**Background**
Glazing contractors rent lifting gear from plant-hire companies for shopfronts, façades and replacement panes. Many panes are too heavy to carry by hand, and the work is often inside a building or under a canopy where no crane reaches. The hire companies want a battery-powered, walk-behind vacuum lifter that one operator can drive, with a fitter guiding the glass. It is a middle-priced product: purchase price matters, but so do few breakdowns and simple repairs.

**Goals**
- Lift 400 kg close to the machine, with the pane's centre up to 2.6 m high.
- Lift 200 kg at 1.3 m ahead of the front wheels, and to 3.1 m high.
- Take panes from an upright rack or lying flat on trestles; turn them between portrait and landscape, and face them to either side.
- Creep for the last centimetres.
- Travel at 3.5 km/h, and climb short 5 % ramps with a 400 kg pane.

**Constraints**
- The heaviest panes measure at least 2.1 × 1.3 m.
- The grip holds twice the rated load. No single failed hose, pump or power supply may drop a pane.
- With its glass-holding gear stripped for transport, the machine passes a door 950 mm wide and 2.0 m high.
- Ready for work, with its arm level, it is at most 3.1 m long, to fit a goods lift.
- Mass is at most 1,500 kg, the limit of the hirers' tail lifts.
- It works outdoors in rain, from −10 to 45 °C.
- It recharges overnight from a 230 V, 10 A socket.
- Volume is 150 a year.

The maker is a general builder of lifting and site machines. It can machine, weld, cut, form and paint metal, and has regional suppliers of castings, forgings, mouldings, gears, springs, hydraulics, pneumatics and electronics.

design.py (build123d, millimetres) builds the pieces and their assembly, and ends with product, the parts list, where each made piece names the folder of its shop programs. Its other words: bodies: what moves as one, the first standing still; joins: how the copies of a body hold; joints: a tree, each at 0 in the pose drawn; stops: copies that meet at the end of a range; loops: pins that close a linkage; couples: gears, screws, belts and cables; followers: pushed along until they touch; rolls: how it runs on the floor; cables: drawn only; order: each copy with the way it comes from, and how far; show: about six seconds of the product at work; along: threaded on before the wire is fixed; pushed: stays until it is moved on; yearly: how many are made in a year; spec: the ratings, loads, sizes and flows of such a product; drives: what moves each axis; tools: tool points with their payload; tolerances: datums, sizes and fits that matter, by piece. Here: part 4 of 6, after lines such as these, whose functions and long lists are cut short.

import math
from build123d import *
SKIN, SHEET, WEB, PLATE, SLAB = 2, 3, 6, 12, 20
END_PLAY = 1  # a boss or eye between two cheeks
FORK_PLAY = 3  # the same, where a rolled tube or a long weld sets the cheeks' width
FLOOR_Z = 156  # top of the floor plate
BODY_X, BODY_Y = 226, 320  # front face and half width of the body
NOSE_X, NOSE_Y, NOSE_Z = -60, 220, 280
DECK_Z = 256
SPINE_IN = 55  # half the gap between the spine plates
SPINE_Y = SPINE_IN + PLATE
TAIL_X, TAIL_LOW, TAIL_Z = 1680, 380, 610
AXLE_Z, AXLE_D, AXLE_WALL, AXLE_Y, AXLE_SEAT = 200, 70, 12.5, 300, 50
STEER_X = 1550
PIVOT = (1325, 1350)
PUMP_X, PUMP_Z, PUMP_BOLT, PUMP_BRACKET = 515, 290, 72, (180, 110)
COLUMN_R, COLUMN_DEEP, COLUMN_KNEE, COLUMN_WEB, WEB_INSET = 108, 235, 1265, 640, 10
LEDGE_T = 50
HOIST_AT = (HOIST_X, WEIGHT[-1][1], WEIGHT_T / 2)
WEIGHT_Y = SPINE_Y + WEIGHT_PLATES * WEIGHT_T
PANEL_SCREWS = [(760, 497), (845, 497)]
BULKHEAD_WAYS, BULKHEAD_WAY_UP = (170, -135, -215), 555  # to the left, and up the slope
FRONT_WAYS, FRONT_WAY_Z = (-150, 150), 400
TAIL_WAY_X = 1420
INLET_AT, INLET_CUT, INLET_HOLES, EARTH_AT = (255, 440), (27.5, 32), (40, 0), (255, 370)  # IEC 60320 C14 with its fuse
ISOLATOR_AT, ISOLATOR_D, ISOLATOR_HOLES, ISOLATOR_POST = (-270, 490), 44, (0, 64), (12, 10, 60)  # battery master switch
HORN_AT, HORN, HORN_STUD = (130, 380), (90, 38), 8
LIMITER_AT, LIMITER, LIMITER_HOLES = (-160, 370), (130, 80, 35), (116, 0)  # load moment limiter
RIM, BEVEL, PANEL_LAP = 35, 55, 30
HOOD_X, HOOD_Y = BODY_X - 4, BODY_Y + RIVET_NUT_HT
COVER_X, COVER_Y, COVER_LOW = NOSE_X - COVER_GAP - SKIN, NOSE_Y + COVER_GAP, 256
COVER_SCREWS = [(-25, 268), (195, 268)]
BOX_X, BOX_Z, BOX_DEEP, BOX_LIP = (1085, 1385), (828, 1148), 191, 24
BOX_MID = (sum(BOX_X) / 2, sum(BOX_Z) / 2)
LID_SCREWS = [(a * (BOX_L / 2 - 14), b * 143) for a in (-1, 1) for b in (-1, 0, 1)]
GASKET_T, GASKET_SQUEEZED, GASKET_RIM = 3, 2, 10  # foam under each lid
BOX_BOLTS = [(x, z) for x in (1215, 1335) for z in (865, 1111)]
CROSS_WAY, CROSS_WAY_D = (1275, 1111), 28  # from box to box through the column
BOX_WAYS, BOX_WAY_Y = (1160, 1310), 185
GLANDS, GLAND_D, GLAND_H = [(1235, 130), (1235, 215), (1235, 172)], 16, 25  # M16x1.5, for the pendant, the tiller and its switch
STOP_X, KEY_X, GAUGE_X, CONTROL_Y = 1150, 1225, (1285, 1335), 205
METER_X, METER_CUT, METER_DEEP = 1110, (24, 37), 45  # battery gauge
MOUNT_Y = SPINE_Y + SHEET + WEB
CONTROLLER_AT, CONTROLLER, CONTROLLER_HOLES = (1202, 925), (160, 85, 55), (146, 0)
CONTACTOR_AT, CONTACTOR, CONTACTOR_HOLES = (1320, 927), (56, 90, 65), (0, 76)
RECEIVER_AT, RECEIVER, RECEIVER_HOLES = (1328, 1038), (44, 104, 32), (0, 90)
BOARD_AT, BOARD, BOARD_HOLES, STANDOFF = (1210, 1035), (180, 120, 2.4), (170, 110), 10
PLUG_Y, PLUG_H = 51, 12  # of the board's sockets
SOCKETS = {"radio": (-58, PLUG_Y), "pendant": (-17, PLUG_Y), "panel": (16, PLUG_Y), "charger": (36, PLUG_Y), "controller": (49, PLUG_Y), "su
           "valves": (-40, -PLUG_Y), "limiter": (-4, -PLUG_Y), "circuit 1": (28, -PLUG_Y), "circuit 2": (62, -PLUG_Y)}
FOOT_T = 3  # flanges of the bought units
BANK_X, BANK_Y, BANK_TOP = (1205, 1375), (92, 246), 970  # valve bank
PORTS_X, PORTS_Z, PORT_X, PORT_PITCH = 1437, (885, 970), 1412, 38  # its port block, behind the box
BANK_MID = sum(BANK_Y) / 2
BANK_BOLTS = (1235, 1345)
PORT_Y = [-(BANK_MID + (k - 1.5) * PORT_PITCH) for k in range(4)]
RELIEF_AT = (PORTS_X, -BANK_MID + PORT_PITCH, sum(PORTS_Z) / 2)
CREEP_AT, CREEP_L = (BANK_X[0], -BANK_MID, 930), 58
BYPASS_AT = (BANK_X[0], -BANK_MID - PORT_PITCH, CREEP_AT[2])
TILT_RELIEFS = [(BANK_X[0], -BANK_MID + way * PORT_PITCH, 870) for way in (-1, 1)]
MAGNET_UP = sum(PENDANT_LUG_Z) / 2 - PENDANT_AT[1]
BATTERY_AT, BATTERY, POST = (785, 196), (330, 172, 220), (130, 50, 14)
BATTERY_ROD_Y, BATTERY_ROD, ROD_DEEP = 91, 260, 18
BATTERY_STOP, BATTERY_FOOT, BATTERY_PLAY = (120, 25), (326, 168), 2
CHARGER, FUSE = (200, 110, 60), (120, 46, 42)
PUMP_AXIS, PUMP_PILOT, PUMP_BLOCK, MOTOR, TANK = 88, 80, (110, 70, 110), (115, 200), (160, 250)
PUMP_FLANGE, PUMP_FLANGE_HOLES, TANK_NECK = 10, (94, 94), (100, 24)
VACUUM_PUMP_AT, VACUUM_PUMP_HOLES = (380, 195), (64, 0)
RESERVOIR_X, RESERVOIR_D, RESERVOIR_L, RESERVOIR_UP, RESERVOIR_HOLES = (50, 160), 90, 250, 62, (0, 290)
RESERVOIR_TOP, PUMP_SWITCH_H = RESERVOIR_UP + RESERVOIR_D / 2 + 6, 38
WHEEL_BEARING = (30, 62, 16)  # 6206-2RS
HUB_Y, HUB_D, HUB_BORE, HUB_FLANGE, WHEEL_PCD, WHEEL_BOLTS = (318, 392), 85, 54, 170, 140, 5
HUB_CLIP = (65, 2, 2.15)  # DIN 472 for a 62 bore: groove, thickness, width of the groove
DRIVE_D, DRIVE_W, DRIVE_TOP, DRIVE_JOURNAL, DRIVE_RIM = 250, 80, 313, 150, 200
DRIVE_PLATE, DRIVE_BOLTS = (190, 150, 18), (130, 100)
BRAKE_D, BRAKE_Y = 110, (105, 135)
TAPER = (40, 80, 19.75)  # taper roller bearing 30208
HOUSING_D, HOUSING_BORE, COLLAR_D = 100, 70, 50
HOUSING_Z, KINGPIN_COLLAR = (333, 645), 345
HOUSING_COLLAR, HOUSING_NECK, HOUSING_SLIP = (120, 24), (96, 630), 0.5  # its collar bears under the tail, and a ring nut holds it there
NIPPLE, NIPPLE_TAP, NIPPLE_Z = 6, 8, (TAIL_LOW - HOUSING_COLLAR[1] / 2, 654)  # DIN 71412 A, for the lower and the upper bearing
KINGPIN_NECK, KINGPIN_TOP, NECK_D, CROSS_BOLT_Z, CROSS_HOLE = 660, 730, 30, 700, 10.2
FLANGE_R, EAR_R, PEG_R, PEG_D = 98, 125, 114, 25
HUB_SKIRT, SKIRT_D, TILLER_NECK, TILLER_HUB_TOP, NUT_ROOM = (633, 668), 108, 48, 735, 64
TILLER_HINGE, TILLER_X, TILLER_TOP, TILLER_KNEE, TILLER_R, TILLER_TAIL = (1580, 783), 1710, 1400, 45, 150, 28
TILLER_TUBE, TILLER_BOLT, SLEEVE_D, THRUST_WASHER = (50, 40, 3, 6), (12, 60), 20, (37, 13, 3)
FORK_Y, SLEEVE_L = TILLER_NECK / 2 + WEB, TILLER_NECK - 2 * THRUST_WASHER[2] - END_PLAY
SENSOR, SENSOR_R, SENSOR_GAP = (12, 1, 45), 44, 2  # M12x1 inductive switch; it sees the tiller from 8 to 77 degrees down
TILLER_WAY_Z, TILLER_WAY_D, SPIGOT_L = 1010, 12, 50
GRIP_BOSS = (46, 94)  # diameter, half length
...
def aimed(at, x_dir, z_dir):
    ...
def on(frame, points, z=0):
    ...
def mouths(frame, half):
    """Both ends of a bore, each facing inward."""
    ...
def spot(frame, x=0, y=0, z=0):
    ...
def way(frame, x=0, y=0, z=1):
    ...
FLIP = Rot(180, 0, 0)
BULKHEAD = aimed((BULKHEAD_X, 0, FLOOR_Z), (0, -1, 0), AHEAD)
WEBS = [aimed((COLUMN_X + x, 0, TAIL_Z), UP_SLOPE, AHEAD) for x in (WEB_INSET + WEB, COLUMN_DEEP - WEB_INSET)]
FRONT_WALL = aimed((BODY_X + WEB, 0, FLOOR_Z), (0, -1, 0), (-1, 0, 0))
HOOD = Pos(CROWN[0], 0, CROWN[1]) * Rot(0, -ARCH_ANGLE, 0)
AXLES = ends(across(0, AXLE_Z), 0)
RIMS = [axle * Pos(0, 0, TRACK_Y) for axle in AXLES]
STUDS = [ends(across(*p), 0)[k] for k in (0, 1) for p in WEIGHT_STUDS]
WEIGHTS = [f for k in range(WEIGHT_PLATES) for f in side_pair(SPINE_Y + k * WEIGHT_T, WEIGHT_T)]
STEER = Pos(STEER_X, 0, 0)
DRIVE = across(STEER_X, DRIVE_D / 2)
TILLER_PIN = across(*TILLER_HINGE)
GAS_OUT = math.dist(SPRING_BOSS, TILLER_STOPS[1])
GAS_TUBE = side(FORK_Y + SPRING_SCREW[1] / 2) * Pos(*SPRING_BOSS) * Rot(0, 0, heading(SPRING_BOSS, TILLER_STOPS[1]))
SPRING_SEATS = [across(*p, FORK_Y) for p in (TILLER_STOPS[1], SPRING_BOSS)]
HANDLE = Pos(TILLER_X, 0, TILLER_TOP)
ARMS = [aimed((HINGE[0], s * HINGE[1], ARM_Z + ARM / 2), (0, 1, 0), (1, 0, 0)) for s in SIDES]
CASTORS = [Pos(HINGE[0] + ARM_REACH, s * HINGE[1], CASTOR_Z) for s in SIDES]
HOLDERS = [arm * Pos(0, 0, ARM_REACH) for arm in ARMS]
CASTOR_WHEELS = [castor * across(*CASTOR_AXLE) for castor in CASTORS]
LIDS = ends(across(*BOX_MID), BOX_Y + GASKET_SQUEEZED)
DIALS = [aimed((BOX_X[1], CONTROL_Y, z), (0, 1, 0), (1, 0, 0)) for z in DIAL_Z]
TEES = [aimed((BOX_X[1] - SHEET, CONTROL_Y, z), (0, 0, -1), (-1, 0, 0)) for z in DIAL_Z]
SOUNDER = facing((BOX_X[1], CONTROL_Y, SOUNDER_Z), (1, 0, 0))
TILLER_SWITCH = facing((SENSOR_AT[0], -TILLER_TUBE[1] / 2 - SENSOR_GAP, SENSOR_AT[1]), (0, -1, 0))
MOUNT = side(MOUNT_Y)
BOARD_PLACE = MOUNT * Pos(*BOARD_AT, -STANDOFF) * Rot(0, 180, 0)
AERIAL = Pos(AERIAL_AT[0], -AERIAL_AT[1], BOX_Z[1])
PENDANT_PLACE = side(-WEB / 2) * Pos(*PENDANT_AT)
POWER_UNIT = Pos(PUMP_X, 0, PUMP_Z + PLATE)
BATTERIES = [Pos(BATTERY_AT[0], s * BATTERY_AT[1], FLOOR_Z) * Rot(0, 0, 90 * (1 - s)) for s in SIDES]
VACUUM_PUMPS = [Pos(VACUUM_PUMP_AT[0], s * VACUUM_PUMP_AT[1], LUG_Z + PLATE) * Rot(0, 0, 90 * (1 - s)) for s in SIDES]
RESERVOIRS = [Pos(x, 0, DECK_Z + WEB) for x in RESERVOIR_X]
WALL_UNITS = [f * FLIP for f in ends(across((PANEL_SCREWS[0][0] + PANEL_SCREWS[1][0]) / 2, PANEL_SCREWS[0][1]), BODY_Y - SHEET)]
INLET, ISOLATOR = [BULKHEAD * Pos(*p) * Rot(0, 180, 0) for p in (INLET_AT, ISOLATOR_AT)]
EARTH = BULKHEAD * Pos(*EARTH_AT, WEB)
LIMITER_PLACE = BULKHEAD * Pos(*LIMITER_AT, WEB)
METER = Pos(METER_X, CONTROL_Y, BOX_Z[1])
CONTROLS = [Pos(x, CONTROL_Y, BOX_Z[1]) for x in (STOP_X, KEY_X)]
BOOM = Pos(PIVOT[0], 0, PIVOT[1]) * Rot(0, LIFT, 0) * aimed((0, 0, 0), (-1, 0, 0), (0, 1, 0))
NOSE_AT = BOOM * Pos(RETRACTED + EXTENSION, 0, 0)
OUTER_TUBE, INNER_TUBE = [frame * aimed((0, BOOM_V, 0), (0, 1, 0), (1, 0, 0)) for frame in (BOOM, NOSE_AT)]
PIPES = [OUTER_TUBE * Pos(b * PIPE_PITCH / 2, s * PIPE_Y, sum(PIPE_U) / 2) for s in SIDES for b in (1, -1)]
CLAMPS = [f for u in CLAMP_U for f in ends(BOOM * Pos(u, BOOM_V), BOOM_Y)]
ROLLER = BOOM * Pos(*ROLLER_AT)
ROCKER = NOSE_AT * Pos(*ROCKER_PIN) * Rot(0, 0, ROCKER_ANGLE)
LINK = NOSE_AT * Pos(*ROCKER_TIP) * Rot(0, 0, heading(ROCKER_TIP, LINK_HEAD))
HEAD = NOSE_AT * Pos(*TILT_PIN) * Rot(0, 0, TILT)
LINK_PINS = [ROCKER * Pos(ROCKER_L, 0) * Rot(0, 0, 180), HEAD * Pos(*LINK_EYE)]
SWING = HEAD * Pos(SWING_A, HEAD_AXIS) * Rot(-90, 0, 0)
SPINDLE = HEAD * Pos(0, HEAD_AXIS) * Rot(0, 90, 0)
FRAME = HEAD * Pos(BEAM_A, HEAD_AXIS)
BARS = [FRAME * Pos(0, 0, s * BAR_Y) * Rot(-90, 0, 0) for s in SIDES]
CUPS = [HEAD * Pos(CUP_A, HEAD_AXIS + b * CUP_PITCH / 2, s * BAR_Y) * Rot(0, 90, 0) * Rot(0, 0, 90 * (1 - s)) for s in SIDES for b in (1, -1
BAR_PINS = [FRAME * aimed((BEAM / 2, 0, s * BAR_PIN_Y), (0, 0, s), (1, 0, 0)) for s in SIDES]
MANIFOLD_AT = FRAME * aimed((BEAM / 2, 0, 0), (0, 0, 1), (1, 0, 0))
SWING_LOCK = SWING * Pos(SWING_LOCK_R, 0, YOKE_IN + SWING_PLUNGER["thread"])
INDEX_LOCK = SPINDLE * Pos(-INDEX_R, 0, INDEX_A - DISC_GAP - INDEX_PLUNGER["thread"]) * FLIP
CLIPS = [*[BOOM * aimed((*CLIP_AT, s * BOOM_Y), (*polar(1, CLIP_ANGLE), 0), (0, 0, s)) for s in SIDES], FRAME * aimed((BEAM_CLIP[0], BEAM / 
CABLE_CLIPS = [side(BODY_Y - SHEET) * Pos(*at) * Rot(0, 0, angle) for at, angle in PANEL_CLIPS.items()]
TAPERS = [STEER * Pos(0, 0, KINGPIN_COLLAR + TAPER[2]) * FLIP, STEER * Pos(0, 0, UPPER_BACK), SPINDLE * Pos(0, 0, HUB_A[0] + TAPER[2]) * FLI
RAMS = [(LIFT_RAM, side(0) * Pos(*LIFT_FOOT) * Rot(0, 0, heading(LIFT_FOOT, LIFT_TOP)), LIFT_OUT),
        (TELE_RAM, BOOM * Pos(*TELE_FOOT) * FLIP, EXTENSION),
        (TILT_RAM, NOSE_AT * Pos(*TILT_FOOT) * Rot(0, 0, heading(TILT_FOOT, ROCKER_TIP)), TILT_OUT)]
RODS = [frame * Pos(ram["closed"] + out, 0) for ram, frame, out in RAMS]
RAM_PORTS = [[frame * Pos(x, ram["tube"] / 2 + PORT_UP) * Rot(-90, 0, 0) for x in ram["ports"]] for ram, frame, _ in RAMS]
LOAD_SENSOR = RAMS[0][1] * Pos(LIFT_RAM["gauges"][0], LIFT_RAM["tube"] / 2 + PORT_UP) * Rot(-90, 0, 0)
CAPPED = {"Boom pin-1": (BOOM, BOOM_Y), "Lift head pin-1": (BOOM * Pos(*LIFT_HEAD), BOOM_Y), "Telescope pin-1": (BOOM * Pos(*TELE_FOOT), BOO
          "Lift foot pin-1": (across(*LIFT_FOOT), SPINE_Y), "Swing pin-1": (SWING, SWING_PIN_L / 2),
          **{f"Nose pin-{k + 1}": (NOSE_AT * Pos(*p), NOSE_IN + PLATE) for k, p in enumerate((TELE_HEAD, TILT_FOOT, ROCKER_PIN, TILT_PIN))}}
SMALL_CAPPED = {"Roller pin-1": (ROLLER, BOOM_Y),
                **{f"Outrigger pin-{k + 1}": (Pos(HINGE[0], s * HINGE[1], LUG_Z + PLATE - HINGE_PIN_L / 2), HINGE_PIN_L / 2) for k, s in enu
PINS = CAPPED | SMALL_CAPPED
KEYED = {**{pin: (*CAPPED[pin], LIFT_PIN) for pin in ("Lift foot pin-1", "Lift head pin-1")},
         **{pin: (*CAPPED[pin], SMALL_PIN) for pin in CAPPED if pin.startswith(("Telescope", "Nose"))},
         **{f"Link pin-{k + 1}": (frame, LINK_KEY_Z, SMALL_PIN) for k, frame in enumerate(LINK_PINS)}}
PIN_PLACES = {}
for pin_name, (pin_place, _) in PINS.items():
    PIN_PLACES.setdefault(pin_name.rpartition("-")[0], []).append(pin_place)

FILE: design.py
PLACES = PIN_PLACES | {
    "Pin cap": [*[f for frame, half in CAPPED.values() for f in ends(frame, half)], *[stud * Pos(0, 0, WEIGHT_Y) for stud in STUDS]],
    "Pin key": [frame * Pos(d / 2 - KEY_SEAT, 0, z) for frame, z, d in KEYED.values()],
    "Small cap": [f for frame, half in SMALL_CAPPED.values() for f in ends(frame, half)],
    "Cap screw, thread lock": [*[f for frame, half in PINS.values() for f in ends(frame, half + CAP_T)], *[stud * Pos(0, 0, WEIGHT_Y + CAP_T) for stud in STUDS]],
    # chassis
    "Floor plate": [Pos(0, 0, FLOOR_Z - SLAB)],
    "Spine plate": side_pair(SPINE_IN, PLATE),
    "Weight stud": STUDS,
    "Battery stop": [f * Rot(0, 0, 90 * k) * aimed((BATTERY_FOOT[k % 2] / 2 + BATTERY_PLAY, 30 if k % 2 else -BATTERY_STOP[0] / 2, BATTERY_STOP[1] / 2), (0, 1, 0), (1, 0, 0)) for f in BATTERIES for k in range(4)],
    "Tail top": [Pos(0, 0, TAIL_Z - PLATE)],
    "Tail bottom": [Pos(0, 0, TAIL_LOW)],
    "Tail end": [aimed((TAIL_X, 0, TAIL_LOW + PLATE), (0, 0, 1), (-1, 0, 0))],
    "Kingpin housing": [STEER],
    "Housing nut": [STEER * Pos(0, 0, TAIL_Z)],
    "Steering stop": [Pos(STEER_X - PEG_R, 0, DRIVE_TOP + 2)],
    "Nose side": side_pair(NOSE_Y - PLATE, PLATE),
    "Nose front": [aimed((NOSE_X + PLATE, 0, FLOOR_Z), (0, 0, 1), (-1, 0, 0))],
    "Axle tube": [across(0, AXLE_Z, -AXLE_Y)],
    "Stub axle": AXLES,
    "Nose deck": [Pos(0, 0, DECK_Z)],
    "Pump bracket": [Pos(PUMP_X, 0, PUMP_Z)],
    "Column web": WEBS,
    "Column cap": [Pos((WEBS[0] * Pos(COLUMN_WEB, 0, WEB)).position)],
    "Pivot boss": [across(*PIVOT)],
    "Pendant lug": [side(WEB / 2)],
    "Front wall": [FRONT_WALL],
    "Bulkhead": [BULKHEAD],
    "Ledge": flat_pair(FLOOR_Z, LEDGE_T),
    "Left side panel": side_pair(BODY_Y - SHEET, SHEET)[:1],
    "Right side panel": side_pair(BODY_Y - SHEET, SHEET)[1:],
    "Cable clip": CABLE_CLIPS,
    "Cable clip screw": [clip * Pos(0, 0, -SHEET) * FLIP for clip in CABLE_CLIPS],
    "Cable clip nut": [clip * Pos(0, 0, CLIP_TAB) for clip in CABLE_CLIPS],
    "Outrigger lug": flat_pair(LUG_Z, PLATE),
    "Hinge post": side_pair(BODY_Y - SHEET - PLATE, PLATE),
    "Post bolt, thread lock": [f for p in grid(HINGE_POST_AT, POST_BOLTS) for f in ends(across(*p), BODY_Y)],
    "Boom bush": mouths(across(*PIVOT), BOOM_IN - FORK_PLAY / 2),
    "Pivot shim": ends(across(*PIVOT), BOOM_IN - FORK_PLAY / 2),
    "Counterweight": WEIGHTS,
    "Hoist plug": [f * facing(HOIST_AT, (0, 1, 0)) for f in WEIGHTS],
    "Wall grommet": [*[f * FLIP for f in on(BULKHEAD, [(y, BULKHEAD_WAY_UP) for y in BULKHEAD_WAYS])], *[f * FLIP for f in on(FRONT_WALL, [(y, FRONT_WAY_Z - FLOOR_Z) for y in FRONT_WAYS])]],
    "Tail grommet": [Pos(TAIL_WAY_X, 0, TAIL_Z)],
    # covers and boxes
    "Hood top": [HOOD * Pos(0, 0, RIM + BEVEL)],
    "Left hood bevel": [HOOD * aimed((0, -HOOD_Y, RIM), (1, 0, 0), (0, -1, 1))],
    "Right hood bevel": [HOOD * aimed((0, HOOD_Y, RIM), (-1, 0, 0), (0, 1, 1))],
    "Hood rim": side_pair(HOOD_Y, SKIN),
    "Hood nut": [f for p in HOOD_SCREWS for f in ends(across(*p), BODY_Y)],
    "Hood screw": [f for p in HOOD_SCREWS for f in ends(across(*p), HOOD_Y + SKIN)],
    "Nose cover": [side(COVER_Y)],
    "Nose cover side": side_pair(COVER_Y, SKIN),
    "Cover screw": [f for p in COVER_SCREWS for f in ends(across(*p), COVER_Y + SKIN)],
    "Valve box": [Pos(BOX_MID[0], -SPINE_Y, BOX_MID[1]) * Rot(0, 0, 180)],
    "Valve box top": flat_pair(BOX_Z[1] - SHEET, SHEET)[:1],
    "Valve box bottom": flat_pair(BOX_Z[0], SHEET)[:1],
    "Control box": [Pos(BOX_MID[0], SPINE_Y, BOX_MID[1])],
    "Control box top": [Pos(0, 0, BOX_Z[1] - SHEET)],
    "Control box bottom": [Pos(0, 0, BOX_Z[0])],
    "Box lid": LIDS,
    "Lid gasket": [lid * Pos(0, 0, -GASKET_T) for lid in LIDS],
    "Lid nut": [f * FLIP for lid in LIDS for f in on(lid, LID_SCREWS, -GASKET_SQUEEZED - SHEET)],
    "Lid screw": [f for lid in LIDS for f in on(lid, LID_SCREWS, SKIN)],
    "Box screw": [*on(side(-SPINE_Y - SHEET), BOX_BOLTS), *[f * FLIP for f in on(MOUNT, BOX_BOLTS)]],
    "Box grommet": [Pos(x, BOX_WAY_Y, BOX_Z[0]) * FLIP for x in BOX_WAYS],
    "Cable gland": [Pos(*p, BOX_Z[0]) * FLIP for p in GLANDS],
    "Gland nut": [Pos(*p, BOX_Z[0] + SHEET) for p in GLANDS],
    "Cross sleeve": [across(*CROSS_WAY, -MOUNT_Y - 4)],
    # electrics
    "Mounting plate": [MOUNT],
    "Traction controller": [MOUNT * Pos(*CONTROLLER_AT) * FLIP],
    "Main contactor": [MOUNT * Pos(*CONTACTOR_AT) * FLIP],
    "Radio receiver": [MOUNT * Pos(*RECEIVER_AT) * FLIP],
    "Unit screw": [f * FLIP for f in on(MOUNT, UNIT_SCREWS, -FOOT_T)],
    "Board standoff": [f * FLIP for f in on(MOUNT, grid(BOARD_AT, BOARD_HOLES))],
    "Valve board": [BOARD_PLACE],
    "Board screw": [f * FLIP for f in on(MOUNT, grid(BOARD_AT, BOARD_HOLES), -STANDOFF - BOARD[2])],
    "Emergency stop button": CONTROLS[:1],
    "Emergency stop head": CONTROLS[:1],
    "Key switch": CONTROLS[1:],
    "Contact block": CONTROLS,
    "Vacuum switch": [Pos(x, CONTROL_Y, BOX_Z[1]) for x in GAUGE_X],
    "Vacuum gauge": DIALS,
    "Gauge dial": DIALS,
    "Gauge fitting": TEES,
    "Sounder": [SOUNDER],
    "Sounder nut": [SOUNDER * Pos(0, 0, -SHEET) * FLIP],
    "Horn": [BULKHEAD * Pos(*HORN_AT, WEB)],
    "Load limiter": [LIMITER_PLACE],
    "Limiter screw, thread lock": on(LIMITER_PLACE, grid((0, 0), LIMITER_HOLES), FOOT_T),
    "Battery gauge": [METER],
    "Pendant": [PENDANT_PLACE],
    "Pendant magnet": [PENDANT_PLACE * Pos(0, MAGNET_UP)],
    "Aerial": [AERIAL],
    "Aerial nut": [AERIAL * Pos(0, 0, -SHEET) * FLIP],
    "Battery": BATTERIES,
    "Battery clamp": [f * Pos(0, 0, BATTERY[2]) for f in BATTERIES],
    "Battery rod": [f for b in BATTERIES for f in on(b, grid((0, 0), (0, 2 * BATTERY_ROD_Y)), BATTERY_ROD - ROD_DEEP)],
    "Battery nut": [f for b in BATTERIES for f in on(b, grid((0, 0), (0, 2 * BATTERY_ROD_Y)), BATTERY[2] + WEB)],
    "Charger": WALL_UNITS[:1],
    "Main fuse": WALL_UNITS[1:],
    "Panel screw": [f for p in PANEL_SCREWS for f in ends(across(*p), BODY_Y)],
    "Charging inlet": [INLET],
    "Inlet cap": [INLET],
    "Inlet boot": [INLET],
    "Inlet screw": on(INLET, grid((0, 0), INLET_HOLES), FOOT_T),
    "Earth lug": [EARTH],
    "Earth screw, thread lock": [EARTH * Pos(0, 0, LUG_T)],
    "Battery isolator": [ISOLATOR],
    "Isolator screw, thread lock": on(ISOLATOR, grid((0, 0), ISOLATOR_HOLES), FOOT_T),
    # hydraulic and vacuum supply
    "Pump block": [POWER_UNIT],
    "Pump motor": [POWER_UNIT],
    "Oil tank": [POWER_UNIT],
    "Flange bolt": on(POWER_UNIT * PUMP_FACES[0], grid((0, 0), PUMP_FLANGE_HOLES), PUMP_FLANGE),
    "Pump screw": on(POWER_UNIT, grid((0, 0), (2 * PUMP_BOLT, 0)), 8),
    "Valve bank": [Location()],
    "Solenoid valve": [Pos(sum(BANK_X) / 2 + k * 58, -BANK_MID, BANK_TOP) for k in (-1, 0, 1)],
    "Relief valve": [facing(RELIEF_AT, (1, 0, 0))],
    "Creep valve": [facing(CREEP_AT, (-1, 0, 0))],
    "Bypass valve": [facing(BYPASS_AT, (-1, 0, 0))],
    "Tilt pull relief": [facing(TILT_RELIEFS[0], (-1, 0, 0))],
    "Tilt push relief": [facing(TILT_RELIEFS[1], (-1, 0, 0))],
    "Bank screw": [Pos(x, -BANK_MID, BOX_Z[0]) * FLIP for x in BANK_BOLTS],
    "Hose fitting": [*[Pos(PORT_X, y, PORTS_Z[1]) for y in PORT_Y], *[Pos(PORT_X, y, PORTS_Z[0]) * FLIP for y in PORT_Y],
                     *on(POWER_UNIT, [(-25, 0), (25, 0)], PUMP_AXIS + PUMP_BLOCK[2] / 2)],
    "Vacuum pump": VACUUM_PUMPS,
    "Vacuum reservoir": RESERVOIRS,
    "Foot screw, thread lock": [*[f for p in VACUUM_PUMPS for f in on(p, grid((0, 0), VACUUM_PUMP_HOLES), FOOT_T)], *[f for r in RESERVOIRS for f in on(r, grid((0, 0), RESERVOIR_HOLES), FOOT_T)]],
    "Check valve": [r * facing((0, -RESERVOIR_L / 2, RESERVOIR_UP), (0, -1, 0)) for r in RESERVOIRS],
    "Pump switch": [r * Pos(0, 0, RESERVOIR_TOP) for r in RESERVOIRS],
    "Grip valve": [r * aimed((0, RESERVOIR_L / 2, RESERVOIR_UP), (0, 0, 1), (0, 1, 0)) for r in RESERVOIRS],
    # front wheels
    "Wheel hub": AXLES,
    "Hub circlip": [axle * Pos(0, 0, HUB_Y[0] - HUB_CLIP[1]) for axle in AXLES],
    "Wheel bearing outer": [axle * Pos(0, 0, y) for axle in AXLES for y in (HUB_Y[0], HUB_Y[1] - WHEEL_BEARING[2])],
    "Wheel bearing inner": [axle * Pos(0, 0, y) for axle in AXLES for y in (HUB_Y[0], HUB_Y[1] - WHEEL_BEARING[2])],
    "Bearing spacer": [axle * Pos(0, 0, HUB_Y[0] + WHEEL_BEARING[2]) for axle in AXLES],
    "Axle washer": [axle * Pos(0, 0, HUB_Y[1]) for axle in AXLES],
    "Axle nut": [axle * Pos(0, 0, HUB_Y[1] + 3) for axle in AXLES],
    "Front rim": RIMS,
    "Front tyre": RIMS,
    "Wheel bolt, thread lock": [f for rim in RIMS for f in on(rim, [polar(WHEEL_PCD / 2, 360 * k / WHEEL_BOLTS) for k in range(WHEEL_BOLTS)])],
    # steering
    "Taper bearing cup": TAPERS,
    "Taper bearing cone": TAPERS,
    "Bearing nut": [TAPERS[k] * Pos(0, 0, TAPER[2]) for k in (1, 2)],
    "Kingpin seal": [STEER * Pos(0, 0, HOUSING_Z[0] + 1)],
    "Grease nipple": [frame * facing((d / 2, 0, z), (1, 0, 0)) for frame, d, z in
                      ((STEER, HOUSING_COLLAR[0], NIPPLE_Z[0]), (STEER, SKIRT_D, NIPPLE_Z[1]), (SPINDLE, HOUSING_D, SPINDLE_NIPPLE_A))],
    "Kingpin": [STEER],
    "Kingpin flange": [STEER * Pos(0, 0, DRIVE_TOP)],
    "Drive bolt, thread lock": on(STEER, grid((0, 0), DRIVE_BOLTS), DRIVE_TOP + PLATE),
    "Drive motor": [DRIVE],
    "Drive brake": [DRIVE],
    "Drive wheel": [DRIVE],
    "Drive tyre": [DRIVE],
    "Tiller hub": [STEER],
    "Tiller fork": side_pair(TILLER_NECK / 2, WEB),
    "Tiller switch": [TILLER_SWITCH],
    "Switch nut": [TILLER_SWITCH * Pos(0, 0, FORK_Y - TILLER_TUBE[1] / 2 - SENSOR_GAP)],
    "Tiller stop": [across(*TILLER_STOPS[0], -FORK_Y)],
    "Spring stop": SPRING_SEATS[:1],
    "Spring boss": SPRING_SEATS[1:],
    "Spring screw, thread lock": SPRING_SEATS,
    "Gas spring tube": [GAS_TUBE],
    "Gas spring rod": [GAS_TUBE * Pos(GAS_OUT, 0)],
    "Hub bolt": [facing((STEER_X + TILLER_NECK / 2, 0, CROSS_BOLT_Z), (1, 0, 0))],
    "Hub nut": [facing((STEER_X - TILLER_NECK / 2, 0, CROSS_BOLT_Z), (-1, 0, 0))],
    "Tiller arm": [side(0)],
    "Tiller sleeve": [TILLER_PIN * Pos(0, 0, -SLEEVE_L / 2)],
    "Thrust washer": ends(TILLER_PIN, SLEEVE_L / 2),
    "Tiller bolt": [TILLER_PIN * Pos(0, 0, TILLER_BOLT[1] - FORK_Y) * FLIP],
    "Tiller nut": [TILLER_PIN * Pos(0, 0, TILLER_BOLT[1] - FORK_Y)],
    "Tiller grommet": [facing((TILLER_X - TILLER_TUBE[0] / 2, 0, TILLER_WAY_Z), (-1, 0, 0))],
    "Tiller head": [HANDLE],
    "Belly switch": [HANDLE],
    "Throttle wing": [HANDLE * side(s * (GRIP_BOSS[1] - 16)) * Pos(GRIP[0][0], GRIP[0][2]) for s in SIDES],
    "Head screw": [HANDLE * facing((TILLER_TUBE[0] / 2, 0, -SPIGOT_L / 2), (1, 0, 0))],
    # outriggers
    "Outrigger block": ARMS,
    "Outrigger arm": [arm * Pos(0, 0, BLOCK_L - ARM / 2) for arm in ARMS],
    "Castor socket": HOLDERS,
    "Castor stem": HOLDERS,
    "Holder end": [holder * Pos(0, 0, HOLDER_END) for holder in HOLDERS],
    "Castor seat": [castor * Pos(0, 0, -SEAT_T) for castor in CASTORS],
    "Stem screw": [holder * facing((0, -ARM / 2, STEM_SCREW_AT), (0, -1, 0)) for holder in HOLDERS],
    "Castor pin": [holder * aimed((-s * ARM / 2, 0, STEM_PIN_AT), (0, 0, s), (-s, 0, 0)) for s, holder in zip(SIDES, HOLDERS)],
    "Castor plate": CASTORS,
    "Castor fork": CASTORS,
    "Castor hub": CASTOR_WHEELS,
    "Castor tyre": CASTOR_WHEELS,
    "Castor bolt, thread lock": [f for castor in CASTORS for f in on(castor, grid((0, 0), CASTOR_HOLES), FOOT_T)],
    "Drop pin": [Pos(LOCKS[0][0], s * LOCKS[0][1], LUG_Z + PLATE) for s in SIDES],
    "Outrigger stop": [Pos(x, s * y, FLOOR_Z - SLAB) for s in SIDES for x, y in ARM_STOPS],
    # outer boom
    "Outer boom": [OUTER_TUBE],
    "Pivot cheek": pair(BOOM, BOOM_IN, PLATE),
    "Lift cheek": pair(BOOM, BOOM_IN, PLATE),
    "Cheek bridge": [BOOM * aimed((*BRIDGE_AT, 0), (*polar(1, BRIDGE_ANGLE), 0), (*polar(1, BRIDGE_ANGLE - 90), 0))],
    "Lifting bar": [BOOM * Pos(*SLING_AT, -BOOM_IN)],
    "Collar side": pair(BOOM, BOOM_IN, PLATE),
    "Collar top": [BOOM * aimed((COLLAR_U[0], BOOM_TOP, 0), (1, 0, 0), (0, 1, 0))],
    "Boom tail": [BOOM * Pos(0, 0, SHEET - BOOM_IN)],
    "Boom tail side": pair(BOOM, BOOM_IN - SHEET, SHEET),
    "Mouth roller": [ROLLER],
    "Roller bush": mouths(ROLLER, BOOM_IN - FORK_PLAY / 2),
    "Roller shim": ends(ROLLER, BOOM_IN - FORK_PLAY / 2),
    "Mouth pad": [OUTER_TUBE * f * Pos(0, 0, -OUTER[2] - SHIM) * FLIP for f in MOUTH_PADS],
    "Mouth side pad": [OUTER_TUBE * f * Pos(0, 0, -OUTER[2] - SHIM) * FLIP for f in MOUTH_SIDES],
    "Pad insert": [OUTER_TUBE * f * Pos(0, 0, -OUTER[2] - SHIM) for f in MOUTH_SCREWS],
    "Tail pad": [INNER_TUBE * f * Pos(0, 0, SHIM) for f in TAIL_PADS],
    "Tail side pad": [INNER_TUBE * f * Pos(0, 0, SHIM) for f in TAIL_SIDES],
    "Pad shim": [*[OUTER_TUBE * f * Pos(0, 0, -OUTER[2]) * FLIP for f in MOUTH_PADS], *[INNER_TUBE * f for f in TAIL_PADS]],
    "Side shim": [*[OUTER_TUBE * f * Pos(0, 0, -OUTER[2]) * FLIP for f in MOUTH_SIDES], *[INNER_TUBE * f for f in TAIL_SIDES]],
    "Pad screw, thread lock": [*[OUTER_TUBE * f * Pos(0, 0, -0.03) for f in MOUTH_SCREWS], *[INNER_TUBE * f * Pos(0, 0, SHIM + PAD_T - PAD_SINK - 0.03) for f in TAIL_SCREWS]],
    "Hose clip": CLIPS[:1],
    "Tube clip": CLIPS[1:],
    "Clip screw, thread lock": [clip * Pos(0, 0, CLIP_TAB) for clip in CLIPS],
    "Pipe clamp": CLAMPS,
    "Clamp bolt": [f * Pos(0, 0, CLAMP[2]) for f in CLAMPS],
    "Boom pipe": [pipe * Pos(0, 0, (PIPE_U[0] - PIPE_U[1]) / 2) for pipe in PIPES],
    "Pipe union": [f for pipe in PIPES for f in ends(pipe, (PIPE_U[1] - PIPE_U[0]) / 2)],
    # cylinders
    "Lift cylinder barrel": [RAMS[0][1]],
    "Telescope cylinder barrel": [RAMS[1][1]],
    "Tilt cylinder barrel": [RAMS[2][1]],
    "Lift cylinder rod": RODS[:1],
    "Telescope cylinder rod": RODS[1:2],
    "Tilt cylinder rod": RODS[2:],
    "Lift stroke sensor": [RAMS[0][1]],
    "Telescope stroke sensor": [RAMS[1][1]],
    "Lift eye bush": [*mouths(RAMS[0][1], LIFT_RAM["foot_w"] / 2), *mouths(RODS[0], LIFT_RAM["head_w"] / 2)],
    "Eye bush": [*mouths(RAMS[1][1], TELE_RAM["foot_w"] / 2), *mouths(RODS[1], TELE_RAM["head_w"] / 2),
                 *mouths(RAMS[2][1], TILT_RAM["foot_w"] / 2), RODS[2] * Pos(0, 0, -BUSH[SMALL_PIN][1] / 2)],
    "Holding valve": [ports[0] for ports in RAM_PORTS],
    "Load sensor": [LOAD_SENSOR],
    "Port elbow": [ports[1] for ports in RAM_PORTS],
    # inner boom, linkage, head
    "Inner boom": [INNER_TUBE],
    "Inner end": [NOSE_AT * Pos(INNER_U[1], BOOM_V) * Rot(0, 0, -NOSE_MITRE) * aimed((0, 3 - INNER[0] / 2 / math.cos(math.radians(NOSE_MITRE)), 0), (0, 1, 0), (1, 0, 0))],
    "Nose plate": pair(NOSE_AT, NOSE_IN, PLATE),
    "Rocker plate": pair(ROCKER, ROCKER_IN, PLATE),
    "Nose boss": [ROCKER, HEAD],
    "Nose bush": [f for frame in (ROCKER, HEAD) for f in mouths(frame, NOSE_IN - FORK_PLAY / 2)],
    "Nose shim": [f for frame in (ROCKER, HEAD) for f in ends(frame, NOSE_IN - FORK_PLAY / 2)],
    "Curved link": pair(LINK, LINK_IN, PLATE),
    "Link bush": [f for pin in LINK_PINS for f in mouths(pin, LINK_IN + PLATE)],
    "Link pin": LINK_PINS,
    "Circlip": [f for pin in LINK_PINS for f in ends(pin, CIRCLIP_Z + 0.05)],
    "Head lug": pair(HEAD, ROCKER_IN, PLATE),
    "Swing quadrant": pair(SWING, LUG_HALF, PLATE),
    "Swing boss": [SWING],
    "Swing bush": mouths(SWING, SWING_BOSS_L / 2),
    "Swing washer": ends(SWING, SWING_BOSS_L / 2),
    "Lower yoke": pair(SWING, YOKE_IN, PLATE)[:1],
    "Upper yoke": pair(SWING, YOKE_IN, PLATE)[1:],
    "Swing peg": [SWING * Pos(SWING_STOP_R, 0, -YOKE_IN - PLATE)],
    "Yoke disc": [SPINDLE * Pos(0, 0, DISC_A)],
    "Spindle housing": [SPINDLE],
    "Spindle cover": [SPINDLE],
    "Spindle cover screw": [f * FLIP for f in on(SPINDLE, COVER_HOLES, COVER_A)],
    "Front bearing cup": [SPINDLE * Pos(0, 0, FRONT_BACK)],
    "Front bearing cone": [SPINDLE * Pos(0, 0, FRONT_BACK)],
    "Spindle seal": [SPINDLE * Pos(0, 0, HUB_A[1] - 1) * FLIP],
    "Stop dog": [SPINDLE * Pos(*polar(DOG_R, -DOG_ANGLE), HUB_A[1])],
    "Swing lock boss": [SWING_LOCK * Pos(0, 0, -SWING_PLUNGER["thread"])],
    "Swing plunger body": [SWING_LOCK],
    "Swing plunger pin": [SWING_LOCK],
    "Plunger boss": [INDEX_LOCK * Pos(0, 0, -INDEX_PLUNGER["thread"])],
    "Index plunger body": [INDEX_LOCK],
    "Index plunger pin": [INDEX_LOCK],
    # cup frame
    "Spindle": [SPINDLE],
    "Index disc": [SPINDLE * Pos(0, 0, INDEX_A)],
    "Spindle screw, thread lock": on(SPINDLE, SPINDLE_BOLTS, INDEX_A + PLATE),
    "Stop dowel": [SPINDLE * Pos(-DOG_R, 0, INDEX_A + PLATE) * FLIP],
    "Frame beam": [FRAME],
    "Cup bar": BARS,
    "Bar stub": [f * FLIP for f in ends(FRAME, BAR_Y - BAR / 2)],
    "Tube plug": [f for bar in BARS for f in ends(bar, BAR_L / 2)],

    "Star knob": [FRAME * facing((0, b * (BAR / 2 + KNOB_STUD), s * KNOB_Y), (0, b, 0)) for s in SIDES for b in (1, -1)],
    "Weld nut": [FRAME * facing((0, b * BEAM / 2, s * KNOB_Y), (0, b, 0)) for s in SIDES for b in (1, -1)],
    "Bar pin": BAR_PINS,
    "Bar washer": [pin * Pos(0, 0, -BEAM - END_PLAY / 2) * FLIP for pin in BAR_PINS],
    "Bar clip": [pin * Pos(0, 0, -BAR_PIN[2]) for pin in BAR_PINS],
    "Suction cup pad": CUPS,
    "Suction cup back": CUPS,
    "Cup spring": [cup * Pos(0, 0, CUP_SEAT - SPRING_L - CUP_A) for cup in CUPS],
    "Cup nut": [cup * Pos(0, 0, BEAM_A - BAR / 2 - CUP_A) * FLIP for cup in CUPS],
    "Cup cock": [cup * Pos(0, 0, STEM_END - CUP_A) * FLIP for cup in CUPS],
    "Vacuum manifold": [MANIFOLD_AT],
    "Manifold screw, thread lock": on(MANIFOLD_AT, grid((0, 0), MANIFOLD_HOLES), FOOT_T),
}


def placed(name, piece):
    return [place * piece for place in PLACES[name]]


# ================================================================ hoses, tubes and cables
HOSE, TUBE, SENSE = 14, 8, 4  # DN6 hose; vacuum tubes
HEAVY, FEED, MULTI, LEAD, WIRE = 11, 5, 8, 6, 4  # 25 mm2; 2.5 mm2; multicore; 2 x 1 mm2, or up to 6 x 0.5 mm2; 2 x 0.5 mm2, or 4 x 0.25 mm2
COIL_R, COIL_TURNS, COIL_STEPS = 27, 13, 6
RUBBER, PLUS, WHITE, CLEAR_TUBE = "black rubber", "red rubber", "white plastic", "#c98f86 plastic"
FIXED = Location()


def point(body, frame, at, direction=None):
    return body, Vector(spot(frame, *at)), direction and Vector(way(frame, *direction))


def fixed(at, direction=None):
    return point("chassis", FIXED, at, direction)


def gate(frame, lane, sense=1):
    """Straight through a grommet or hole, in one lane of it."""
    return point("chassis", frame, (*lane, 0), (0, 0, sense))


def route(d, finish, *points):
    """A point without a direction takes that of the arc through its neighbours."""
    chords = [b[1] - a[1] for a, b in zip(points, points[1:])]
    ways = [p[2] for p in points]
    for k, (before, after) in enumerate(zip(chords, chords[1:]), 1):
        ways[k] = ways[k] or (before.normalized() * after.length + after.normalized() * before.length).normalized()
    for end, beside in ((0, 1), (-1, -2)):
        chord = chords[end].normalized()
        other = ways[beside] or chord
        ways[end] = ways[end] or chord * (2 * chord.dot(other)) - other
    return {"d": d, "finish": finish, "through": [[body, [round(v, 1) for v in at], [round(v, 3) for v in direction]] for (body, at, _), direction in zip(points, ways)]}


def coil(bodies, start, end, sag, turns=COIL_TURNS):
    """The turns of a coiled tube that hangs between two points; the bodies share them."""
    def middle(t):
        return start + (end - start) * t + Vector(0, 0, -4 * sag * t * (1 - t))

    steps, points = turns * COIL_STEPS, []
    for k in range(steps + 1):
        plane = Plane(middle(k / steps), x_dir=(end - start).cross(Vector(0, 0, 1)), z_dir=middle((k + 1) / steps) - middle((k - 1) / steps))
        points.append((bodies[k * len(bodies) // (steps + 1)], plane.from_local_coords(polar(COIL_R, 360 * k / COIL_STEPS)), None))
    return points


def socket(name, out=-1, pole=0):
    """The top of a plug on the valve board."""
    return point("chassis", BOARD_PLACE, (SOCKETS[name][0] + pole, SOCKETS[name][1], BOARD[2] + PLUG_H), (0, 0, out))


def leave(name, pole, height, shift):
    """Out of a plug, and so far over the board."""
    return [socket(name, 1, pole), point("chassis", BOARD_PLACE, (SOCKETS[name][0] + pole, SOCKETS[name][1] + shift, height))]


def clipped(body, k, d, lane, sense):
    """Through one lane of a P-clip."""
    x, _, z = clip_centre(d)
    return point(body, CLIPS[k], (x + lane[0], 0, z + lane[1]), (0, sense, 0))


def on_panel(k, lane, sense):
    """Through one lane of a clip on the right panel."""
    x, _, z = clip_centre(TUBE_CLIP)
    return point("chassis", CABLE_CLIPS[k], (x + lane, 0, z), (0, sense, 0))


HOSE_WAY, SMALL_WAY, POWER_WAY = on(BULKHEAD, [(y, BULKHEAD_WAY_UP) for y in BULKHEAD_WAYS], WEB / 2)
RIGHT_WAY, LEFT_WAY = on(FRONT_WALL, [(y, FRONT_WAY_Z - FLOOR_Z) for y in FRONT_WAYS], WEB / 2)
FRONT_GROMMET, REAR_GROMMET = PLACES["Box grommet"]
TAIL_WAY = Pos(TAIL_WAY_X, 0, TAIL_Z - PLATE / 2) * FLIP
FITTINGS, UNIONS, VALVES, ELBOWS = [PLACES[name] for name in ("Hose fitting", "Pipe union", "Holding valve", "Port elbow")]
RAM_BODIES = ("lift barrel", "telescope barrel", "tilt barrel")
CONTROLLER_PLACE, CONTACTOR_PLACE, RECEIVER_PLACE = [PLACES[name][0] for name in ("Traction controller", "Main contactor", "Radio receiver")]


def fitting(k, out=1):
    return point("chassis", FITTINGS[k], (0, 0, FITTING_L), (0, 0, out))


def union(k, out):
    return point("boom", UNIONS[k], (0, 0, FITTING_L - 20), (0, 0, out))


def lower_hose(k, y, z, *rest):
    return route(HOSE, RUBBER, fitting(4 + k), fixed((1270, y - BULKHEAD_WAYS[0], 685 + z), (-1, 0, 0)), gate(HOSE_WAY, (-y, z)), *rest)


def upper_hose(k, *rest):
    """Its slack bows out to the side, ahead of the tiller's sweep."""
    lane = (7.2 * (-1) ** k, 7.2 * (-1) ** (k < 2))
    return route(HOSE, RUBBER, fitting(k), fixed((1530 - 16 * (k % 2), -315 - 18 * k, 1210)), clipped("boom", 0, HOSE_CLIP, lane, 1), *rest)


def valve_side(k, x, hand=1):
    return point(RAM_BODIES[k], VALVES[k], (x, hand * VALVE_BLOCK[1] / 2, VALVE_BLOCK[2] / 2), (0, -hand, 0))


OIL = [
    *[lower_hose(k, -8, z, fixed((690, -110, 636 + z)), fitting(port, -1)) for k, z, port in ((2, 8, 8), (3, -8, 9))],  # pressure, return
    *[lower_hose(k, 8, z, fixed((850, -105, 628 + z)), point("lift barrel", VALVES[0], (85, 12, 116 + 1.6 * z), (-1, -0.25, 0)),
                 point("lift barrel", VALVES[0], (-1.75 * z, 0, VALVE_BLOCK[2]), (0, 0, -1))) for k, z in ((0, -8), (1, 8))],
    *[upper_hose(k, union(pipe, -1)) for k, pipe in ((0, 0), (1, 2))],
    *[upper_hose(k, point("boom", BOOM, (30, 150 + x, -122)), point("boom", BOOM, (170 + x, 105 + x, -122)), valve_side(1, x, -1)) for k, x in ((2, 14), (3, -14))],
    route(4, "stainless steel", point("lift barrel", LOAD_SENSOR, (0, 20, 22), (0, 1, 0)), point("lift barrel", LOAD_SENSOR, (34, 42, 20)), valve_side(0, 0)),
    *[route(HOSE, RUBBER, union(pipe, 1), point("inner boom", NOSE_AT, (-640, 40 + x, -128)), point("inner boom", NOSE_AT, (-472 - x, 150, -128)),
            point("inner boom", NOSE_AT, (-690, 398 - x, -112)), valve_side(2, x)) for pipe, x in ((1, 14), (3, -14))],
    *[route(10, "stainless steel", point(body, valve, (VALVE_BLOCK[0] / 2 + 10, 0, VALVE_BLOCK[2] / 2), (1, 0, 0)), *[point(body, BOOM, p, (1, 0, 0)) for p in crank],
            point(body, elbow, (-30, 0, ELBOW_UP), (1, 0, 0)))
      for body, valve, elbow, crank in zip(RAM_BODIES, VALVES, ELBOWS, ([], [(u, TELE_V - 14, -34) for u in (420, 900)], []))],
]


def to_nose(lane, y, z):
    """From the bulkhead, over the right battery and through the front wall."""
    return [gate(SMALL_WAY, lane), fixed((760, 150 - lane[0], 590 + lane[1])), fixed((430, 165 - lane[0], 500 + lane[1])), gate(RIGHT_WAY, (y, z))]


def backward(points):
    return [(body, at, direction and -direction) for body, at, direction in reversed(points)]


def from_box(lane, end):
    """Out of the control box and forward under it."""
    return [gate(REAR_GROMMET, lane), fixed((1190, 140 - end[0], 690 + end[1]), (-1, 0, 0))]


GRIP_VALVES, CHECK_VALVES, COCKS = PLACES["Grip valve"], PLACES["Check valve"], PLACES["Cup cock"]
VACUUM = [
    route(TUBE, WHITE, point("chassis", VACUUM_PUMPS[0], (0, 52, 106), (0, 0, 1)), fixed((310, -185, 398)), gate(LEFT_WAY, (6, 0)), fixed((110, -196, 375)),
          point("chassis", CHECK_VALVES[0], (0, 0, 40))),
    route(TUBE, WHITE, point("chassis", VACUUM_PUMPS[1], (0, 52, 106), (0, 0, 1)), fixed((335, 60, 400)), fixed((315, -95, 395)), gate(LEFT_WAY, (-6, 0)), fixed((175, -185, 370)),
          point("chassis", CHECK_VALVES[1], (0, 0, 40))),
    *[route(TUBE, CLEAR_TUBE, point("chassis", GRIP_VALVES[k], (30, 0, 46)), *backward(to_nose((x, -10), *lane)), fixed((1330, 100 - x, 690)), fixed((1440 + x, 110, 900)),
            fixed((1515 + x, 300, 1190)), clipped("boom", 1, TUBE_CLIP, (0.85 * x, 0), -1), union(pipe, -1)) for k, x, lane, pipe in ((0, 5, (-12, 8), 4), (1, -5, (-12, -6), 6))],
    *[route(SENSE, WHITE, point("chassis", switch, (0, 0, -42), (0, 0, -1)), point("chassis", tee, (0, 0, TEE_L), (0, 0, -1))) for switch, tee in zip(PLACES["Vacuum switch"], TEES)],
    *[route(SENSE, WHITE, point("chassis", TEES[k], (0, 20, 14), (0, 1, 0)), point("chassis", TEES[k], (45, 42 + 8 * k, 30)), *from_box((x, -16), (x, -18)), *to_nose((x, -18), 0, 3 * x - 6),
            point("chassis", GRIP_VALVES[k], (25, -62, 50)), point("chassis", GRIP_VALVES[k], (0, -24, 46), (0, 1, 0))) for k, x in ((0, 3), (1, -3))],
    *[route(TUBE, CLEAR_TUBE, union(pipe, 1), *coil(["boom", "inner boom"], Vector(spot(BOOM, PIPE_U[1] + 130, BOOM_V + 5 * v, 135)), Vector(spot(NOSE_AT, -130, 110 + 5 * v, 135)), 30),
            point("head", HEAD, (30, HEAD_AXIS + 5 * v, 190)), *coil(["head", "yoke", "cup frame"], *[Vector(spot(HEAD, a, HEAD_AXIS + 5.5 * v, 215)) for a in (110, 280)], 5, 7),
            point("cup frame", FRAME, (-35, 52 + v, 265)), clipped("cup frame", 2, TUBE_CLIP, (0, 0.7 * v), 1), point("cup frame", FRAME, (8, 62 + v, 70)),
            point("cup frame", FRAME, (28, 88 + v, 22 - 1.5 * v)), point("cup frame", MANIFOLD_AT, port, (0, 1, 0))) for pipe, v, port in zip((5, 7), (6, -6), MANIFOLD_PORTS[4:])],
    *[route(TUBE, WHITE, point("cup frame", MANIFOLD_AT, (s * 1.5 * MANIFOLD_PITCH, -b * MANIFOLD_OUT, 15), (0, -b, 0)),
            *coil(["cup frame"], Vector(spot(FRAME, 15, b * 135, s * 135)), Vector(spot(FRAME, -90, b * 365, s * 600)), 50), point("cup frame", cock, (26, 0, 20), (-1, 0, 0)))
      for cock, (s, b) in zip(COCKS, [(s, b) for s in SIDES for b in (1, -1)])],
]


def post(k, end, direction=None):
    """A battery's terminal: -1 is its minus, 1 its plus."""
    return point("chassis", BATTERIES[k], (end * POST[0], POST[1], BATTERY[2] + POST[2]), direction)


def controller(k):
    return point("chassis", CONTROLLER_PLACE, (CONTROLLER_POSTS[k], 22, CONTROLLER[2] + POST_H))


def signals(x):
    return point("chassis", CONTROLLER_PLACE, (x, -25, CONTROLLER[2] + POST_H), (0, 0, 1))


def contactor(k):
    return point("chassis", CONTACTOR_PLACE, (CONTACTOR_POSTS[k], 10, CONTACTOR[2] + POST_H))


def to_tail(x, y):
    """Out of the control box, round the column and down through the tail."""
    return [gate(FRONT_GROMMET, (x + 6, y)), fixed((1280, 165 - y, 655 - x)), fixed((1385 + x / 2, 55 - y, 690 + x)), gate(TAIL_WAY, (x, y)), fixed((1368 + x, -y, 420)), fixed((1392 + x, -22 * math.copysign(1, y), 358 + x))]


def wrap(hand, z, r=84):
    """Loosely round the kingpin's housing, past the stop peg and under the grease nipple, so that the wheel can steer."""
    turn = [("chassis", r + 16, 150), ("chassis", r, 95), ("steering", r, 35), ("steering", r, -25), ("steering", 125, -68)]
    return [point(body, STEER, (*polar(out, hand * a), z)) for body, out, a in turn]


def isolator(k, pole):
    return point("chassis", ISOLATOR, (k * ISOLATOR_POST[0], pole * ISOLATOR_POST[1], -ISOLATOR_POST[2]), (0, 0, 1))


def inlet(k):
    """From its tab and out through the boot."""
    return [point("chassis", INLET, (*INLET_TABS[k], z), (0, 0, -1)) for z in (-INLET_DEEP, BOOT_Z[1] - 4)]


def fuse(end, y=0):
    return point("chassis", WALL_UNITS[1], (end * FUSE[0] / 2, y, FUSE[2] / 2), (end, 0, 0))


def charger(end, y):
    return point("chassis", WALL_UNITS[0], (end * CHARGER[0] / 2, y, CHARGER[2] / 2), (end, 0, 0))


def pump_terminal(y, z):
    return point("chassis", POWER_UNIT, (0, -PUMP_BLOCK[1] / 2 - y, PUMP_AXIS + z))


POWER = [
    route(HEAVY, RUBBER, post(0, 1), fixed((BATTERY_AT[0] - POST[0], 0, 410)), post(1, -1)),  # series link
    route(HEAVY, PLUS, post(1, 1, (0, 0, 1)), *backward([fuse(1)])),
    route(HEAVY, PLUS, fuse(-1), fixed((700, 262, 555)), on_panel(0, 3, -1), isolator(1, 1)),
    route(HEAVY, PLUS, *backward([isolator(-1, 1)]), fixed((935, 235, 685)), gate(POWER_WAY, (-7, -5), -1), fixed((1210, 212, 690), (1, 0, 0)), gate(REAR_GROMMET, (12, 0), -1), contactor(1)),
    route(HEAVY, PLUS, contactor(0), fixed((1275, 190, 912)), controller(3)),
    route(HEAVY, PLUS, contactor(0), gate(REAR_GROMMET, (0, 10)), fixed((1200, 205, 704), (-1, 0, 0)), gate(POWER_WAY, (0, 8)), fixed((760, 120, 680)), fixed((600, -90, 570)), pump_terminal(110, 117)),
    route(HEAVY, RUBBER, post(0, -1, (0, 0, 1)), fixed((760, -215, 455)), fixed((590, -205, 490)), pump_terminal(170, 72)),
    route(HEAVY, RUBBER, post(0, -1, (0, 0.4, 1)), fixed((962, -130, 600)), fixed((985, 0, 680)), fixed((975, 140, 705)), gate(POWER_WAY, (7, -5), -1), gate(FRONT_GROMMET, (-13, 0), -1), controller(0)),
    *[route(HEAVY, RUBBER, controller(k), *to_tail(x, y), *wrap(-1, z), point("steering", DRIVE, (end, -170, 145)), point("steering", DRIVE, (end, -94, 98)))
      for k, x, y, z, end in ((1, -6, 7, 340, 18), (2, 6, 7, 351.5, -18))],
    route(LEAD, RUBBER, signals(-18), *to_tail(0, -6), *wrap(1, 331, 105), point("steering", DRIVE, (0, -170, -145)), point("steering", DRIVE, (0, -BRAKE_D / 2, -120))),
    *[route(3, colour, *inlet(k), *backward([charger(1, -35 + 5 * k)])) for k, colour in enumerate(("brown plastic", "blue plastic"))],
    route(3, "green plastic", *inlet(2), point("chassis", EARTH, (4, 58, 64)), point("chassis", EARTH, (2, 36, 20)), point("chassis", EARTH, (0, LUG_L, 2.6))),
    route(LEAD, RUBBER, charger(1, 35), fixed((945, -270, 430)), post(0, -1)),
    route(LEAD, PLUS, charger(-1, -20), fixed((625, -150, 545)), fixed((625, 170, 545)), *backward([fuse(-1, 12)])),
    route(FEED, PLUS, fuse(-1, -12), fixed((680, 280, 545)), on_panel(0, -5.5, -1), isolator(1, -1)),
    route(FEED, PLUS, *backward([isolator(-1, -1)]), fixed((925, 245, 670)), gate(POWER_WAY, (-13, 8), -1), fixed((1125, 205, 745)), gate(FRONT_GROMMET, (-6, -14), -1),
          *backward(leave("supply", -3.6, 85, -45))),
    route(FEED, RUBBER, *leave("supply", 3.6, 75, -50), controller(0)),
]


def crossing(lane):
    return [fixed((CROSS_WAY[0] + lane[0], y, CROSS_WAY[1] + lane[1]), (0, -1, 0)) for y in (MOUNT_Y + 10, -MOUNT_Y)]


def gland(k):
    return [point("chassis", PLACES["Cable gland"][k], (0, 0, z), (0, 0, 1)) for z in (-8, GLAND_H)]


def contact(k):
    return point("chassis", CONTROLS[k], (0, 0, -47))


def limiter(x):
    """Into the limiter's upper face."""
    return point("chassis", LIMITER_PLACE, (x, LIMITER[1] / 2, LIMITER[2] / 2), (0, -1, 0))


def probe(k):
    ram, frame, _ = RAMS[k]
    return point(RAM_BODIES[k], frame, (PROBE_X, ram["tube"] / 2 + PROBE_SOCKET[1], 0), (0, 1, 0))


COILS = [*[[point("chassis", valve, (0, s * 52, 76), (0, 0, -1))] for valve in PLACES["Solenoid valve"] for s in SIDES],
         [fixed((1160, -135, 1070)), fixed((1115, -165, 965)), point("chassis", PLACES["Creep valve"][0], (0, 0, CREEP_L), (0, 0, -1))]]
CIRCUITS = ("circuit 1", "circuit 2")
SIGNALS = [
    *[route(WIRE, RUBBER, *leave("valves", 4.2 * (2 - k), 55, 50), *crossing(polar(7.5, 360 * k / len(COILS))), *end) for k, end in enumerate(COILS)],
    route(3, RUBBER, point("chassis", RECEIVER_PLACE, (-10, -30, RECEIVER[2]), (0, 0, 1)), *crossing((0, 0)), point("chassis", AERIAL, (0, 0, -12), (0, 0, 1))),
    route(LEAD, RUBBER, *leave("valves", 14, 95, -35), *from_box((-12, -6), (13, 0)), gate(SMALL_WAY, (13, 0)), fixed((760, 90, 660)), fixed((590, -90, 540)), pump_terminal(95, 105)),
    route(LEAD, RUBBER, *leave("circuit 1", -10, 103, -25), *from_box((-14, 2), (6, 2)), gate(SMALL_WAY, (6, 2)), fixed((700, 110, 580)), fixed((420, 20, 520)),
          point("chassis", VACUUM_PUMPS[0], (0, -50, 68))),
    route(LEAD, RUBBER, *leave("circuit 2", -10, 111, -25), *from_box((-11, 10), (-2, 2)), gate(SMALL_WAY, (-2, 2)), fixed((880, 215, 500)), fixed((755, 294, 410)), on_panel(1, 0, 1),
          fixed((590, 303, 285)), fixed((425, 292, 330)), fixed((395, 200, 350)),
          point("chassis", VACUUM_PUMPS[1], (0, -50, 68))),
    *[route(WIRE, RUBBER, *leave(name, 4.2 * k - 4, 119 + 6 * k, -25), *from_box((-5 + 5 * k, -8 + 5 * j), (x, 10 + 5 * j)), *to_nose((x, 10 + 5 * j), 10 + 5 * j, x),
            *([point("chassis", valve, (64, 85, end[2]))] if k > j else []), point("chassis", valve, end))
      for k, (x, end) in enumerate(((4, (52, 0, 16)), (-4, (0, 40, 29)))) for j, (name, valve) in enumerate(zip(CIRCUITS, GRIP_VALVES))],  # grip and release coils
    *[route(WIRE, RUBBER, *leave(name, 5, 131, -25), *from_box((6 + 5 * j, -10 - j), (-10, 8 + 5 * j)), *to_nose((-10, 8 + 5 * j), 4 + 6 * j, 14),
            point("chassis", switch, (0, 10, PUMP_SWITCH_H - 8), (0, -1, 0))) for j, (name, switch) in enumerate(zip(CIRCUITS, PLACES["Pump switch"]))],
    *[route(WIRE, RUBBER, *leave(name, 9.5, 80 + 8 * j, 25), point("chassis", switch, (-10, 0, -32), (0, 0, 1))) for j, (name, switch) in enumerate(zip(CIRCUITS, PLACES["Vacuum switch"]))],
    route(WIRE, RUBBER, *leave("charger", 0, 100, -70), *from_box((12, 12), (-14, 0)), gate(SMALL_WAY, (-14, 0)), fixed((760, 130, 600)), fixed((650, 0, 575)), fixed((645, -190, 560)),
          *backward([charger(-1, 20)])),
    route(MULTI, RUBBER, *leave("limiter", 0, 90, -20), gate(FRONT_GROMMET, (14, -10)), fixed((1135, 200, 735)), gate(POWER_WAY, (13, 9)), fixed((985, 195, 650)), limiter(-30)),
    route(WIRE, RUBBER, point("lift barrel", LOAD_SENSOR, (0, 0, LOAD_SENSOR_L), (0, 0, 1)), fixed((668, 30, 400)), fixed((760, 95, 530)), fixed((940, 110, 605)), limiter(30)),
    route(WIRE, RUBBER, probe(0), point("lift barrel", RAMS[0][1], (PROBE_X + 5, 125, -20)), fixed((660, 38, 400)), fixed((760, 103, 530)), fixed((940, 120, 605)), limiter(10)),
    route(WIRE, RUBBER, probe(1), point("boom", BOOM, (195, -10, 55)), point("boom", BOOM, (150, 10, 115)), point("boom", BOOM, (0, 135, 104)), clipped("boom", 1, TUBE_CLIP, (0, 6.5), 1),
          fixed((1515, 310, 1190)), fixed((1440, 120, 900)), fixed((1330, 150, 665)), fixed((1190, 215, 672), (-1, 0, 0)), gate(POWER_WAY, (0, -16)), fixed((1000, 200, 640)), limiter(-10)),
    route(WIRE, RUBBER, *leave("panel", 11, 55, -20), fixed((1140, 180, 1055)), point("chassis", METER, (0, 0, -METER_DEEP), (0, 0, 1))),
    route(LEAD, RUBBER, *leave("panel", 7, 70, -12), fixed((1170, 195, 1065)), contact(0)),
    route(LEAD, RUBBER, *leave("panel", 0, 62, -5), contact(1)),
    route(WIRE, RUBBER, *leave("panel", -7, 85, -45), point("chassis", SOUNDER, (0, 0, -42), (0, 0, 1))),
    route(LEAD, RUBBER, *leave("controller", 0, 66, -45), *backward([signals(20)])),
    route(WIRE, RUBBER, signals(8), fixed((1270, 185, 965)), point("chassis", CONTACTOR_PLACE, (0, -18, CONTACTOR[2]), (0, 0, -1))),
